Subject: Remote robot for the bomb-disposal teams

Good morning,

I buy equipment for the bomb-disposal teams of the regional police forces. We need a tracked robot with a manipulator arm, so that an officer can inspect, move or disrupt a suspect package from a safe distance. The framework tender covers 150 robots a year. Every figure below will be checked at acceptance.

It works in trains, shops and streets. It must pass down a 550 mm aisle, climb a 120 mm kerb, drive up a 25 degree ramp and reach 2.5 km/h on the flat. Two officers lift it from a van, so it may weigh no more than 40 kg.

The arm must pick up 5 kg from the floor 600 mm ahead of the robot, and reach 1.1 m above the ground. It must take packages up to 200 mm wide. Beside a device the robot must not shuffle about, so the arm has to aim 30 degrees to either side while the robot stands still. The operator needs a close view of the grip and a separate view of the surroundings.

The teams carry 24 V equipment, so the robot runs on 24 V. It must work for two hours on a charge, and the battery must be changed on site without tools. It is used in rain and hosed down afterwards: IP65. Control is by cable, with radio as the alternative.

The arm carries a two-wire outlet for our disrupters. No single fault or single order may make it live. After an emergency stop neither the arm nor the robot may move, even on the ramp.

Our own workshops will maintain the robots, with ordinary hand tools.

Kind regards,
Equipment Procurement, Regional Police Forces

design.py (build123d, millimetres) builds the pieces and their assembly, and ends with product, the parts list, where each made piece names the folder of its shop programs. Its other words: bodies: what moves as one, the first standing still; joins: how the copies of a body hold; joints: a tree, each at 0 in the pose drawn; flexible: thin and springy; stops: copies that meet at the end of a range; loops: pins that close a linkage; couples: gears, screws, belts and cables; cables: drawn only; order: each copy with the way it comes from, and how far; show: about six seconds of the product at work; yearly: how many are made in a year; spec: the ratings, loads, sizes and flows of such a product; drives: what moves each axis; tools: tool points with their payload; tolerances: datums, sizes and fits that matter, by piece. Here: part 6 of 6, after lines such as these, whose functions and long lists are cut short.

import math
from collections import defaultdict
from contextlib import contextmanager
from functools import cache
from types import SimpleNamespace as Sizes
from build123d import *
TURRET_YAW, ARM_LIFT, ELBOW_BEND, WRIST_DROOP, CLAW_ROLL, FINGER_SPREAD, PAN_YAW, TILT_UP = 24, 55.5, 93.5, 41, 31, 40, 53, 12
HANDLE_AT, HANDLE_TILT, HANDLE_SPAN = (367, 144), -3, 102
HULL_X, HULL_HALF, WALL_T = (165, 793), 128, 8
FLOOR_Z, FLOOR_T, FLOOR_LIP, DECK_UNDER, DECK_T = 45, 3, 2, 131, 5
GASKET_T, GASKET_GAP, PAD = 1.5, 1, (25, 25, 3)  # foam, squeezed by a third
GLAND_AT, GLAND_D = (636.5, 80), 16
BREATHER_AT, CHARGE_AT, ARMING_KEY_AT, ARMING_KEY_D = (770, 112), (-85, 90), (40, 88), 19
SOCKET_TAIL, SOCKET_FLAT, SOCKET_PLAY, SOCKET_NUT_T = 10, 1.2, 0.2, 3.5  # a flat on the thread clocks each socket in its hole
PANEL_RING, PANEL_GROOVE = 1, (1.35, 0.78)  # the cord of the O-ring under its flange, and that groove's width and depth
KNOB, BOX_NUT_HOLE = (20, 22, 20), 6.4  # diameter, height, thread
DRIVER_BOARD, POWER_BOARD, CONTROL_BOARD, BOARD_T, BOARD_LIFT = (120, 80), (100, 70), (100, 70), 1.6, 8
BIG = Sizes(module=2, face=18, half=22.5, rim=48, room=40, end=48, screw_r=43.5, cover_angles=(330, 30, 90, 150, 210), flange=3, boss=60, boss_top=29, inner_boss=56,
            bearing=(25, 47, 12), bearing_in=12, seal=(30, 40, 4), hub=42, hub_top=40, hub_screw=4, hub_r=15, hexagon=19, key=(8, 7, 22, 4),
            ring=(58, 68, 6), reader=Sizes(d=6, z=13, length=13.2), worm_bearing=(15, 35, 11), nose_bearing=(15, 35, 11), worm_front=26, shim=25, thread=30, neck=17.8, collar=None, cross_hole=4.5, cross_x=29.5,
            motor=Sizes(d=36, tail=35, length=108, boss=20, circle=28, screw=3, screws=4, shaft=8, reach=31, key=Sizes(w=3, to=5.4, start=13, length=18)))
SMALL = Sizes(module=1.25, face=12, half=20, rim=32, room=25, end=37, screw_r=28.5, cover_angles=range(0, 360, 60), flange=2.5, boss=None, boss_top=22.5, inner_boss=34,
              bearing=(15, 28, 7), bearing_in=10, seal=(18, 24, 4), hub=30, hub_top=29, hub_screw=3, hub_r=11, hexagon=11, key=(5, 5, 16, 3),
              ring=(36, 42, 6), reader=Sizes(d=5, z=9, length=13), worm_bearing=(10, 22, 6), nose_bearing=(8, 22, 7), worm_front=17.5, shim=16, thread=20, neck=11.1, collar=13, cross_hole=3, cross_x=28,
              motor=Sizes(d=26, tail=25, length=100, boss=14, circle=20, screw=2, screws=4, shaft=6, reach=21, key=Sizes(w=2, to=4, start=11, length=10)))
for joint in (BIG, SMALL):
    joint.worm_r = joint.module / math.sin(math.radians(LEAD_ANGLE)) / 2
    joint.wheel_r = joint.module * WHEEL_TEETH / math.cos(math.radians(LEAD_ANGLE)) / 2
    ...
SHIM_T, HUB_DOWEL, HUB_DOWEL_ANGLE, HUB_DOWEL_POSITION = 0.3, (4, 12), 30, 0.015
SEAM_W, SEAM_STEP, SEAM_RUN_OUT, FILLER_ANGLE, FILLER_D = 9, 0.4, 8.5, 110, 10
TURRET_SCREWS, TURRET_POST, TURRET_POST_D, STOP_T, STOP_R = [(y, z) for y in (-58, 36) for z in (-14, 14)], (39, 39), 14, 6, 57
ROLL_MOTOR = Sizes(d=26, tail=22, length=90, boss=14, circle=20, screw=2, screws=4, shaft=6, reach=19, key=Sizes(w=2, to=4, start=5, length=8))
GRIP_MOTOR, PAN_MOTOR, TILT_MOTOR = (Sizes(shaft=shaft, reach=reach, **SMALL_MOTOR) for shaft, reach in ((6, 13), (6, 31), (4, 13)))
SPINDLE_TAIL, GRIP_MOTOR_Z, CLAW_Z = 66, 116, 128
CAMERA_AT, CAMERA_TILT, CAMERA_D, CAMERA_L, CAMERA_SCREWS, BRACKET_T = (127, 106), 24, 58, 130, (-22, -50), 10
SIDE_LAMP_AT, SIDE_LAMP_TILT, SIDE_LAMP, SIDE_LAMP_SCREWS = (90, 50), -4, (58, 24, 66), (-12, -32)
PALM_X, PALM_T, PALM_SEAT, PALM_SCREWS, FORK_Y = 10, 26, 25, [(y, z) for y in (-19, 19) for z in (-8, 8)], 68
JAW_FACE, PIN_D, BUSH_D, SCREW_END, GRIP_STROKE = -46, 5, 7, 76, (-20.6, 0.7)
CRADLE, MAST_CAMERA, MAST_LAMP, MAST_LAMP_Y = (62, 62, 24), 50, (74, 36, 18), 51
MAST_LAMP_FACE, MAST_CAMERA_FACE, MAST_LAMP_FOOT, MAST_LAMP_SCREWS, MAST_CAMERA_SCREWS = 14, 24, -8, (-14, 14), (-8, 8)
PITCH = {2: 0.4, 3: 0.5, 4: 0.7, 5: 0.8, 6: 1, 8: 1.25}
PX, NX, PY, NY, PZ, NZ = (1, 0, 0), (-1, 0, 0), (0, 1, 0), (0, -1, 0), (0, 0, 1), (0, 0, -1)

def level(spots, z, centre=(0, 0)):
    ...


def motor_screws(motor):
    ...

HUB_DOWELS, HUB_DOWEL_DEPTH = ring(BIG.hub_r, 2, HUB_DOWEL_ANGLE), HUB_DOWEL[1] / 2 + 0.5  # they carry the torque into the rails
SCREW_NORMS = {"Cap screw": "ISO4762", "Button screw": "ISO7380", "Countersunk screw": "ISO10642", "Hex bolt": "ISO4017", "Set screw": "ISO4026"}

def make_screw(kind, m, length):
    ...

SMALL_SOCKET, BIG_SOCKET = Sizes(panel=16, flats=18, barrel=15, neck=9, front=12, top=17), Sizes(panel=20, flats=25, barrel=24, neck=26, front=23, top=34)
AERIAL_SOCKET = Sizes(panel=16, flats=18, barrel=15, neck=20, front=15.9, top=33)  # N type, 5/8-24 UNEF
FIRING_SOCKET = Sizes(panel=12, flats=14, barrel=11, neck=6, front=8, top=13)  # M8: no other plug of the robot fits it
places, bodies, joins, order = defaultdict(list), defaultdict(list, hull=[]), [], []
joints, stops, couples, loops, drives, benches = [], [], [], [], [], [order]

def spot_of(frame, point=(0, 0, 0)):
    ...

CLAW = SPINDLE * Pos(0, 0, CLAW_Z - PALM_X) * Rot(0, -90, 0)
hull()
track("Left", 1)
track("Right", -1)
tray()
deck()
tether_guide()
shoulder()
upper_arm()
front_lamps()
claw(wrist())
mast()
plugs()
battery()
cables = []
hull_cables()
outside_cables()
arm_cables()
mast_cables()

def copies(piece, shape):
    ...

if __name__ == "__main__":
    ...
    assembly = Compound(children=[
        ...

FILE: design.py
        *copies("Countersunk screw M6x16", make_screw("Countersunk screw", 6, 16)),  # Countersunk screw M6x16
        *copies("Hex bolt M6x12", make_screw("Hex bolt", 6, 12)),  # Hex bolt M6x12
        *copies("Hex bolt M8x120", make_screw("Hex bolt", 8, 120)),  # Hex bolt M8x120
        *copies("Hex bolt M8x60", make_screw("Hex bolt", 8, 60)),  # Hex bolt M8x60
        *copies("Set screw M4x6", make_screw("Set screw", 4, 6)),  # Set screw M4x6
        *copies("Set screw M4x8", make_screw("Set screw", 4, 8)),  # Set screw M4x8
        *copies("Set screw M4x10", make_screw("Set screw", 4, 10)),  # Set screw M4x10
        *copies("Set screw M5x8", make_screw("Set screw", 5, 8)),  # Set screw M5x8
    ])


# ================================================================ the product
ALU, STEEL, ACETAL, BRONZE, STAINLESS = "aluminium 6061-T6", "alloy steel 42CrMo4", "acetal (POM)", "phosphor bronze", "stainless steel 303"
# 42CrMo4 is bought quenched and tempered.
OLIVE, BLACK, BLACK_PLASTIC = "#35362f anodised", "#18181b anodised", "black plastic"
HEAD_MOTOR_TEXT = "planetary gear motor 22 mm, 24 V 4 W, 590:1, 7.5 rpm, 1.5 N m, {} mm shaft, with a clutch that slips at 2.5 N m and an absolute encoder on the output"


def made(material, finish, *names):
    return {name: {"folder": name.lower().replace(" ", "_"), "material": material, "finish": finish} for name in names}


def bought(text, material, finish, grams, threads=(), **more):
    return {"bought": text, "material": material, "finish": finish, "grams": grams, **({"threads": list(threads)} if threads else {}), **more}


def thread(male, d, pitch, start, end):
    return {"male": male, "d": d, "pitch": pitch, "from": list(start), "to": list(end)}


def tapped(spots, way, m, depth):
    return [thread(False, m, PITCH[m], spot, Vector(spot) + Vector(way) * depth) for spot in spots]


def gearmotor(name, motor, text, grams):
    return {name: bought(text, "steel", "black steel", grams, tapped(level(motor_screws(motor), 0), NZ, motor.screw, 6)), name + " shaft": bought(text, "steel C45", "steel", round(motor.shaft ** 2 * motor.reach / 140))}


def ball_bearing(size, grams=None, text=None):
    if not text:
        return {f"Bearing {size} {part} ring": {"bought": f"BEARING {size}"} for part in ("outer", "inner")}
    return {f"Bearing {size} {part} ring": bought(text, "bearing steel 100Cr6", "steel", round(grams * share)) for part, share in (("outer", 0.65), ("inner", 0.35))}


def unit(text, parts):
    return {name: bought(text, *rest) for name, rest in parts.items()}


def socket_threads(size):
    return [thread(True, size.panel, 1.5 if size.panel > 12 else 1, (0, 0, 0), (0, 0, -SOCKET_TAIL)), thread(True, size.front, 1, (0, 0, size.neck), (0, 0, size.top))]


def nut_thread(d, pitch):
    return [thread(False, d, pitch, (0, 0, 0), (0, 0, SOCKET_NUT_T))]


def aerial_thread(male):  # 5/8-24 UNEF
    return thread(male, AERIAL_SOCKET.front, 1.058, (0, 0, AERIAL_SOCKET.neck), (0, 0, AERIAL_SOCKET.top))


def plug_threads(size):
    return [thread(False, size.front, 1, (0, 0, size.neck), (0, 0, size.top + 1))]


def hub_dowel_holes(z):
    """The dowels have no play, and any hub must take a rail or the turret's stop."""
    return {"features": [{"at": list(spot), "size": "H7", "position": HUB_DOWEL_POSITION} for spot in level(HUB_DOWELS, z)]}


product = {
    "name": "Tracked bomb-disposal robot with manipulator arm",
    "yearly": 150,
    "pieces": {
        **made(ALU, OLIVE, "Left outer plate", "Left inner plate", "Right outer plate", "Right inner plate", "Motor cover", "Motor saddle", "Pod sleeve", "Pod standoff",
               "Tension cheek", "Tension bridge", "Tension block", "Hull floor", "Left hull side", "Right hull side", "Hull front", "Hull rear", "Front hatch", "Deck", "Rear box", "Bar lug",
               "Turret housing", "Turret collar", "Turret post", "Shoulder housing", "Elbow housing", "Wrist housing", "Gear cover", "Wrist cover",
               "Motor plate", "Turret motor plate", "Elbow motor plate", "Wrist motor plate", "Turntable", "Lamp bracket", "Motor tube", "Junction box", "Arm rail", "Rung", "Forearm", "Plug box", "Camera bracket", "Jaw"),
        **made(ALU, BLACK, "Front disc", "Road disc", "Road wheel", "Sprocket", "Tool cup", "Rear bar", "Rack foot", "Rack bar", "Rack tie", "Aerial shelf",
               "Tether block", "Tether clamp", "Accessory post", "Wrist box", "Motor can", "Wrist bulkhead", "Roll housing", "Side lamp bracket", "Claw frame", "Outer finger", "Inner finger",
               "Claw link", "Mast collar", "Mast column", "Mast foot", "Pan housing", "Pan cap", "Pan spindle", "Yoke saddle", "Yoke tube", "Yoke cheek",
               "Belt lid", "Cable lid", "Cable cap", "Trunnion", "Camera cradle"),
        **made(ALU, "aluminium", "Connector plate"),
        **made("aluminium 7075-T6", "aluminium", "Turret flange", "Slew clamp", "Turret stop", "Roll spindle"),
        **made("aluminium 7075-T6", BLACK, "Rack post", "Crosshead"),
        **made(ACETAL, BLACK_PLASTIC, "Slide strip", "Belt guide", "Left skid", "Right skid", "Bumper roller", "Tether cap", "Cable clip"),
        **made(STEEL, "steel", "Worm", "Wrist worm", "Joint shaft", "Wrist shaft", "Roll gear", "Roll idler", "Roll pinion", "Long pin", "Short pin"),
        **made(STAINLESS, "stainless steel", "Joint hub", "Wrist hub", "Screw cap", "Circlip spacer"),
        **made("rubber NBR", "black rubber", "Tip pad", "Heel pad"),
        **made("foam", "black rubber", "Floor gasket", "Box gasket"),  # closed-cell EPDM
        **made("FR4", "green", "Driver board", "Power board", "Control board", "Light driver board", "Firing board"),
        **{name: {"bought": f"{SCREW_NORMS[name.rpartition(' ')[0]]} {name.rpartition(' ')[2]}", "finish": "stainless steel"} for name in places if name.rpartition(" ")[0] in SCREW_NORMS},
        "Lock nut M8": {"bought": "ISO7040 M8"},
        "Lock nut M4": {"bought": "ISO10511 M4"},
        "Wave washer M5": {"bought": "DIN137 M5"},
        **{f"Washer M{m}": {"bought": f"ISO7089 M{m}"} for m in (5, 6, 8)},
        **{f"Clinch stud M{m}x12": {"bought": f"STUD M{m}x12"} for m in (4, 6)},
        "Track belt": bought("endless toothed belt T10-1880, 82 wide, with aramid cords and 40 cleats vulcanised on", "rubber", "#2c2b28 rubber", 1270),  # the cords lie on the pitch line
        "Worm wheel": bought("throated worm wheel, module 2, 36 teeth, spun-cast CuAl10Ni, finish-bored 25 H7 with two keyways", "aluminium bronze", "bronze", 437),
        "Wrist wheel": bought("throated worm wheel, module 1.25, 36 teeth, spun-cast CuAl10Ni, finish-bored 15 H7 with two keyways", "aluminium bronze", "bronze", 166),
        "Floor screw": bought("shoulder screw 5 x 4, M4, stainless", "stainless steel 304", "stainless steel", 3.1, [thread(True, 4, PITCH[4], (0, 0, -FLOOR_T - GASKET_GAP), (0, 0, -FLOOR_T - GASKET_GAP - 8))]),
        "Sealing washer": bought("steel washer with a vulcanised NBR lip, for M6, 6.7 x 11 x 1", "zinc steel", "zinc steel", 0.4),  # the lip is not drawn
        "Battery pad": bought("self-adhesive foam pad 25 x 25 x 3", "foam", "black rubber", 0.3),
        "Worm shim": bought("shim ring 25 x 35 x 0.3, DIN 988", "spring steel", "steel", 1.1),
        "Wrist shim": bought("shim ring 16 x 22 x 0.3, DIN 988", "spring steel", "steel", 0.4),
        "Shaft washer": bought("large washer 6.6 x 26 x 2", "stainless steel 304", "stainless steel", 8),
        "Board standoff": bought("blind clinch standoff, M3, 8 long, for a 4.2 hole", "zinc steel", "zinc steel", 0.7, tapped([(0, 0, BOARD_LIFT)], NZ, 3, 4)),
        "Blind clinch nut M5": bought("blind clinch nut M5, stainless, for a 6.4 hole", "stainless steel 303", "stainless steel", 2, tapped([(0, 0, 1.4)], NZ, 5, 8.4)),
        "Knob M5x20": bought("knurled thumb screw M5 x 20, with tall collar, head 20 x 22", "PA6 on stainless steel", BLACK_PLASTIC, 8, [thread(True, 5, PITCH[5], (0, 0, 0), (0, 0, -KNOB[2]))]),
        "Filler plug": bought("headless screw plug M10 x 1, hexagon socket 5, precoated with sealing thread lock", "steel", "black steel", 3, [thread(True, FILLER_D, 1, (0, 0, 0), (0, 0, -7))]),
        **unit("detent pin 5 x 20 with ring, stainless, 12 kN double shear", {"Detent pin": ("stainless steel 304", "stainless steel", 5.5), "Detent pin ring": ("stainless steel 304", "stainless steel", 0.89)}),
        "Dowel 4x12": bought("hardened dowel pin 4 m6 x 12, steel, ISO 8734", "hardened steel, 60 HRC", "ground steel", 1.18),
        "Dowel 5x14": {"bought": "ISO2338 5x14"},
        "Dowel 6x24": {"bought": "ISO2338 6x24"},
        "Dowel 8x14": {"bought": "ISO2338 8x14"},
        "E-clip 4": {"bought": "DIN6799 4", "flexible": True},
        "Circlip 30": bought("external circlip DIN 471 30 x 1.5", "spring steel", "black steel", 3, flexible=True),
        "Turret O-ring": {"bought": "ORING 85x2.5"},
        **{f"Panel O-ring M{d}": {"bought": f"ORING {d + PANEL_RING}x{PANEL_RING}"} for d in (SMALL_SOCKET.panel, ARMING_KEY_D, BIG_SOCKET.panel)},
        "Hub seal": bought("shaft seal 30 x 40 x 4, NBR", "rubber NBR", "black rubber", 4),
        "Wrist seal": bought("shaft seal 18 x 24 x 4, NBR", "rubber NBR", "black rubber", 2),
        "Wheel key": bought("square-ended key 8 x 7, 22 long, DIN 6885 form B, C45", "steel C45", "steel", 9.7),
        "Wrist key": bought("square-ended key 5 x 5, 16 long, DIN 6885 form B, C45", "steel C45", "steel", 3.1),
        "Roll key": bought("square-ended key 4 x 4, 8 long, DIN 6885 form B, C45", "steel C45", "steel", 1),
        "Bush 5x7x8": bought("sintered bronze bush 5 x 7 x 8", "sintered bronze", "bronze", 1),
        "Bush 5x7x16": bought("sintered bronze bush 5 x 7 x 16", "sintered bronze", "bronze", 2),
        "Bush 6x8x8": bought("sintered bronze bush 6 x 8 x 8", "sintered bronze", "bronze", 1.2),
        "Screw bush": bought("wrapped bush 10 x 12 x 20, bronze", "phosphor bronze", "bronze", 6),
        "Tube plug": bought("square tube plug 45 x 45", "LDPE", BLACK_PLASTIC, 12),
        **ball_bearing("6005"), **ball_bearing("6902"), **ball_bearing("6800"), **ball_bearing("686"),
        **ball_bearing("6808", 33, "sealed ball bearing 6808-2RS, 40 x 52 x 7"),
        **ball_bearing("6807", 29, "sealed ball bearing 6807-2RS, 35 x 47 x 7"),
        **ball_bearing("6806", 26, "sealed ball bearing 6806-2RS, 30 x 42 x 7"),
        **ball_bearing("7202", 45, "angular-contact ball bearing 7202 B, 15 x 35 x 11"),
        **ball_bearing("7900", 10, "angular-contact ball bearing 7900 A, 10 x 22 x 6"),
        **ball_bearing("708", 12, "angular-contact ball bearing 708 A, 8 x 22 x 7"),
        **unit("crossed roller bearing 60 x 90 x 13, split outer ring, 24.3 kN", {f"Slewing bearing {part} ring": ("bearing steel 100Cr6", "steel", grams) for part, grams in (("outer", 173), ("inner", 127))}),
        "Thrust needles": bought("needle thrust cage AXK 1024, 10 x 24 x 2", "bearing steel 100Cr6", "steel", 3),
        "Thrust washer": bought("hardened thrust washer AS 1024, 10 x 24 x 1", "bearing steel 100Cr6", "ground steel", 3),
        **unit("brushed hypoid gear motor 24 V 250 W, 42:1, 140 rpm, 15 N m, IP65, double keyed shaft, with brake and encoder", {"Track gearmotor": ("aluminium and steel", "black steel", 1650), "Track gearmotor shaft": ("steel C45", "steel", 150)}),
        **gearmotor("Arm gearmotor", BIG.motor, "planetary gear motor 36 mm, 24 V 90 W, 110:1, 72 rpm, 8.5 N m, sealed keyed shaft, with brake and encoder", 560),
        **gearmotor("Elbow gearmotor", BIG.motor, "planetary gear motor 36 mm, 24 V 90 W, 73:1, 108 rpm, 5.6 N m, sealed keyed shaft, with brake and encoder", 540),
        **gearmotor("Wrist gearmotor", SMALL.motor, "planetary gear motor 26 mm, 24 V 40 W, 66:1, 150 rpm, 1.9 N m, sealed keyed shaft, with brake and encoder", 240),
        **gearmotor("Roll gearmotor", ROLL_MOTOR, "planetary gear motor 26 mm, 24 V 18 W, 400:1, 25 rpm, 4.4 N m, sealed keyed shaft, with brake and encoder", 190),
        **gearmotor("Grip gearmotor", GRIP_MOTOR, "planetary gear motor 22 mm, 24 V 15 W, 92:1, 135 rpm, 1.6 N m for short times, with encoder", 110),
        **gearmotor("Pan gearmotor", PAN_MOTOR, HEAD_MOTOR_TEXT.format(PAN_MOTOR.shaft), 100),
        **gearmotor("Tilt gearmotor", TILT_MOTOR, HEAD_MOTOR_TEXT.format(TILT_MOTOR.shaft), 100),
        **unit("lead screw Tr10x2, nitrided, with machined ends and bronze nut", {"Lead screw": (STEEL, "steel", 55, tapped([(0, 0, CLAW_Z - PALM_X + SCREW_END)], NZ, 4, 10)), "Lead nut": (BRONZE, "bronze", 11)}),
        **unit("through-bore slip ring, 26 mm bore, 6 x 2 A", {"Slip ring stator": ("PBT-GF30", BLACK_PLASTIC, 25), "Slip ring rotor": ("PBT-GF30", "brass", 12)}),
        "Motor pulley": bought("timing pulley HTD 3M, 24 teeth, 4 mm D bore", "aluminium 6061", "aluminium", 6),
        "Tilt pulley": bought("timing pulley HTD 3M, 24 teeth, 10 mm D bore", "aluminium 6061", "aluminium", 5),
        "Tilt belt": bought("timing belt HTD 222-3M, 6 wide", "rubber", "black rubber", 4, flexible=True),
        "Angle ring": bought("magnetic encoder ring 58 x 68 x 6, absolute", "steel", "black steel", 35),
        "Angle reader": bought("magnetic angle reader, M6 barrel, 5 V", "stainless steel 303", "black steel", 8, [thread(True, 6, 1, (0, 0, 0), (0, 0, BIG.reader.length))]),
        "Wrist angle ring": bought("magnetic encoder ring 36 x 42 x 6, absolute", "steel", "black steel", 14),
        "Wrist angle reader": bought("magnetic angle reader, M5 barrel precoated with sealing thread lock, 5 V", "stainless steel 303", "black steel", 2, [thread(True, 5, PITCH[5], (0, 0, 0), (0, 0, SMALL.reader.length))]),
        "Battery": bought("lithium iron phosphate battery 24 V 15 Ah, 60 A, 100 A peak, with protection board, thermistor and keyed plug", "ABS", "blue plastic", 3600),
        "Track driver": bought("dual DC motor driver 24 V, 2 x 25 A, CAN, with a 24 V safe-torque-off input, from which alone its two brake outputs are fed", "aluminium", "aluminium", 180),
        "Contactor": bought("DC contactor 24 V 100 A", "PBT-GF30", BLACK_PLASTIC, 130),
        "Fuse block": bought("two-way MIDI fuse block 32 V, with fuses of 60 A and 30 A", "PBT-GF30", BLACK_PLASTIC, 55),
        "Radio": bought("COFDM video and data radio 12 V 8 W, 2.4 GHz, with two camera inputs, a switched video output and a serial port", "aluminium", "aluminium", 90),
        "Stop button": bought("latching stop button 22 mm, stainless, two break contacts of 24 V 3 A, IP67", "stainless steel 304", "stainless steel", 45, [thread(True, 22, 1.5, (0, 0, 0), (0, 0, -10))]),
        "Main switch": bought("sealed toggle switch 12 mm, two poles, off - on - sprung start, 24 V 10 A", "brass", "chrome", 20, [thread(True, 12, 1, (0, 0, 0), (0, 0, -7))]),
        "Arming switch": bought("key switch 19 mm, 24 V 2 A, IP65, key withdrawable only when off", "zinc", "chrome", 30, [thread(True, ARMING_KEY_D, 1, (0, 0, 0), (0, 0, -SOCKET_TAIL))]),
        "Panel nut M19": bought("panel nut M19 x 1", "brass", "chrome", 4, nut_thread(ARMING_KEY_D, 1)),
        "Panel nut M16": bought("panel nut M16 x 1.5", "brass", "chrome", 3, nut_thread(SMALL_SOCKET.panel, 1.5)),
        "Panel nut M20": bought("panel nut M20 x 1.5", "brass", "chrome", 5, nut_thread(BIG_SOCKET.panel, 1.5)),
        "Tether grip": bought("cord grip M12 x 1.5 with a stainless mesh pulling sleeve, for 5 to 7 mm cable with aramid core, holds 900 N", "brass", "chrome", 22, [thread(True, 12, 1.5, (0, 0, 0), (0, 0, -WALL_T))]),
        "P-clip": bought("lined P-clip for 5 to 6 mm cable, M5", "stainless steel 304", "black steel", 3),
        "Cable marker": bought("marker sleeve for 8 mm cable", "PVC", "white plastic", 0.2),
        "Cable gland": bought("cable gland M12 x 1.5, nickel-plated brass", "brass", "chrome", 12, [thread(True, 12, 1.5, (0, 0, 0), (0, 0, -WALL_T))]),
        "Grommet": bought("sealing cable grommet for a 7 mm hole and a 4 mm lead", "rubber EPDM", "black rubber", 0.2),
        "Lead grommet": bought("sealing cable grommet for a 5.5 mm hole and a 3 mm lead", "rubber EPDM", "black rubber", 0.1),
        "Breather": bought("membrane vent M12 x 1.5, IP67", "PA6", BLACK_PLASTIC, 2, [thread(True, 12, 1.5, (0, 0, 0), (0, 0, -WALL_T))]),
        "Short gland": bought("cable gland M12 x 1, short thread, nickel-plated brass", "brass", "chrome", 10, [thread(True, 12, 1, (0, 0, 0), (0, 0, -3.5))]),
        "Track gland": bought("cable gland M16 x 1.5, nickel-plated brass", "brass", "chrome", 20, [thread(True, GLAND_D, 1.5, (0, 0, 0), (0, 0, -WALL_T))]),
        "Lead boot": bought("sealing cable boot for a 5.5 mm hole and a 3 mm lead", "rubber EPDM", "black rubber", 0.6),
        "Charge socket": bought("sealed two-pole panel socket 24 V 10 A", "PA6-GF30", BLACK_PLASTIC, 12, [thread(True, 16, 1.5, (0, 0, 0), (0, 0, -9))]),
        "Aerial socket": bought("panel socket N type, 50 ohm, M16 x 1.5 mounting", "brass", "chrome", 36, [socket_threads(AERIAL_SOCKET)[0], aerial_thread(True)]),
        "Aerial": bought("flexible half-wave aerial 2.4 GHz, 50 ohm, N plug, IP67", "TPU", BLACK_PLASTIC, 40, [aerial_thread(False)]),
        **{name: entry for mark, insert in (("", "19 poles, coded A"), (" B", "17 poles, coded B")) for name, entry in {
            f"Small socket{mark}": bought(f"keyed miniature circular socket, {insert}, 5 A, IP67, flatted M16 x 1.5 mounting", "brass", "chrome", 18, socket_threads(SMALL_SOCKET)),
            f"Large socket{mark}": bought(f"keyed panel socket M23, {insert}, flatted M20 x 1.5 mounting", "brass", "chrome", 50, socket_threads(BIG_SOCKET)),
            f"Large angled plug{mark}": bought(f"keyed angled plug M23, {insert}, overmoulded", "TPU", BLACK_PLASTIC, 70, plug_threads(BIG_SOCKET)),
            f"Small angled plug{mark}": bought(f"keyed miniature circular plug, {insert}, angled, overmoulded", "TPU", BLACK_PLASTIC, 20, plug_threads(SMALL_SOCKET)),
            f"Straight plug{mark}": bought(f"keyed miniature circular plug, {insert}, straight, overmoulded", "TPU", BLACK_PLASTIC, 18, plug_threads(SMALL_SOCKET))}.items()},
        "Tether plug": bought("keyed miniature circular plug, 19 poles, coded A, with long boot, overmoulded", "TPU", BLACK_PLASTIC, 22, plug_threads(SMALL_SOCKET)),
        "Firing socket": bought("keyed screened socket M8, 2 poles of 4 A, IP67, M12 x 1 mounting", "brass", "chrome", 9, socket_threads(FIRING_SOCKET)),
        "Firing plug": bought("keyed screened plug M8, 2 poles, overmoulded, that shorts its poles when pulled", "TPU", BLACK_PLASTIC, 7, plug_threads(FIRING_SOCKET)),
        "Carry handle": bought("folding pull handle, 102 mm centres", "steel", "chrome", 70, tapped([(s * HANDLE_SPAN / 2, 0, 0) for s in (-1, 1)], PZ, 5, 9)),
        "Tether spring": bought("close-wound cable guard spring 25 x 104", "stainless spring steel 301", "stainless steel", 130),
        **unit("two-pole spring terminal 24 V 10 A", {"Terminal base": ("ABS", BLACK_PLASTIC, 8), "Terminal lever": ("ABS", "#c8321e plastic", 3)}),
        **unit("LED work lamp 12 V 3 W, IP67", {"Front lamp": ("aluminium", BLACK, 70, tapped([(0, 0, 0)], PY, 5, 10)), "Front lamp lens": ("PC", "#e8e8e0 plastic", 3)}),
        **unit("twin LED lamp 12 V 2 W, IP67", {"Side lamp": ("aluminium", BLACK, 80, tapped([(0, SIDE_LAMP[1] / 2, z) for z in SIDE_LAMP_SCREWS], NY, 4, 8)), "Side lamp lens": ("PC", "#e8e8e0 plastic", 1), "Side lamp plug": ("PA6", "#e89020 plastic", 3)}),
        **unit("twin LED lamp 12 V 6 W, IP67", {"Mast lamp": ("aluminium", BLACK, 95), "Mast lamp lens": ("PC", "#f0eedc plastic", 2)}),
        **unit("bullet camera 12 V 3 W with LED ring, IP67", {"Wrist camera": ("aluminium", OLIVE, 220, tapped([(-CAMERA_D / 2 - 1, 0, z) for z in CAMERA_SCREWS], PX, 5, 9)),
                                                              "Wrist camera bezel": ("aluminium", "aluminium", 25), "Wrist camera lamps": ("PC", "#c8c8d0 plastic", 4), "Wrist camera lens": ("glass", BLACK_PLASTIC, 4)}),
        **unit("zoom block camera 12 V 4 W, IP67, zoom and focus by RS-485", {"Mast camera": ("aluminium", BLACK, 230, tapped([(x, -MAST_CAMERA / 2, 0) for x in MAST_CAMERA_SCREWS], PY, 3, 6)), "Mast camera lens": ("PC", "#20203c plastic", 4)}),
    },
    "bodies": dict(bodies),
    "joins": joins,
    "joints": joints,
    "stops": stops,
    "loops": loops,
    "couples": couples,
    "drives": drives,
    "tools": [{"on": "Claw frame-1", "at": spot_of(CLAW, (200, 0, 0)), "payload_kg": 5}],
    "tolerances": {
        "Joint hub": hub_dowel_holes(BIG.hub_top - HUB_DOWEL_DEPTH / 2),
        "Turret stop": hub_dowel_holes(STOP_T / 2),
        "together": [["Wrist bulkhead", "Roll housing"], ["Turret flange", "Turntable"]],
    },
    "cables": cables,
    "order": order,
    "show": [
        {"move": {"left track": 360, "right track": 360, "pan": -50, "tilt": -15}, "seconds": 1.2},
        {"move": {"turret": -TURRET_YAW, "shoulder": 75, "elbow": -25, "wrist": -10, "roll": 59}, "seconds": 1.8},
        {"move": {"grip": -19}, "seconds": 0.8},
        {"move": {"shoulder": 10, "elbow": 0, "wrist": -35, "turret": -55, "roll": 150, "pan": -100, "tilt": 15}, "seconds": 1.6},
        {"move": {"grip": 0, "left track": 0, "right track": 720, "turret": -55}, "seconds": 0.9},
    ],
    "spec": {"grams": 40000, "volts": 24, "ip": 65, "run_hours": 2, "size": [1110, 480, 850]},
}
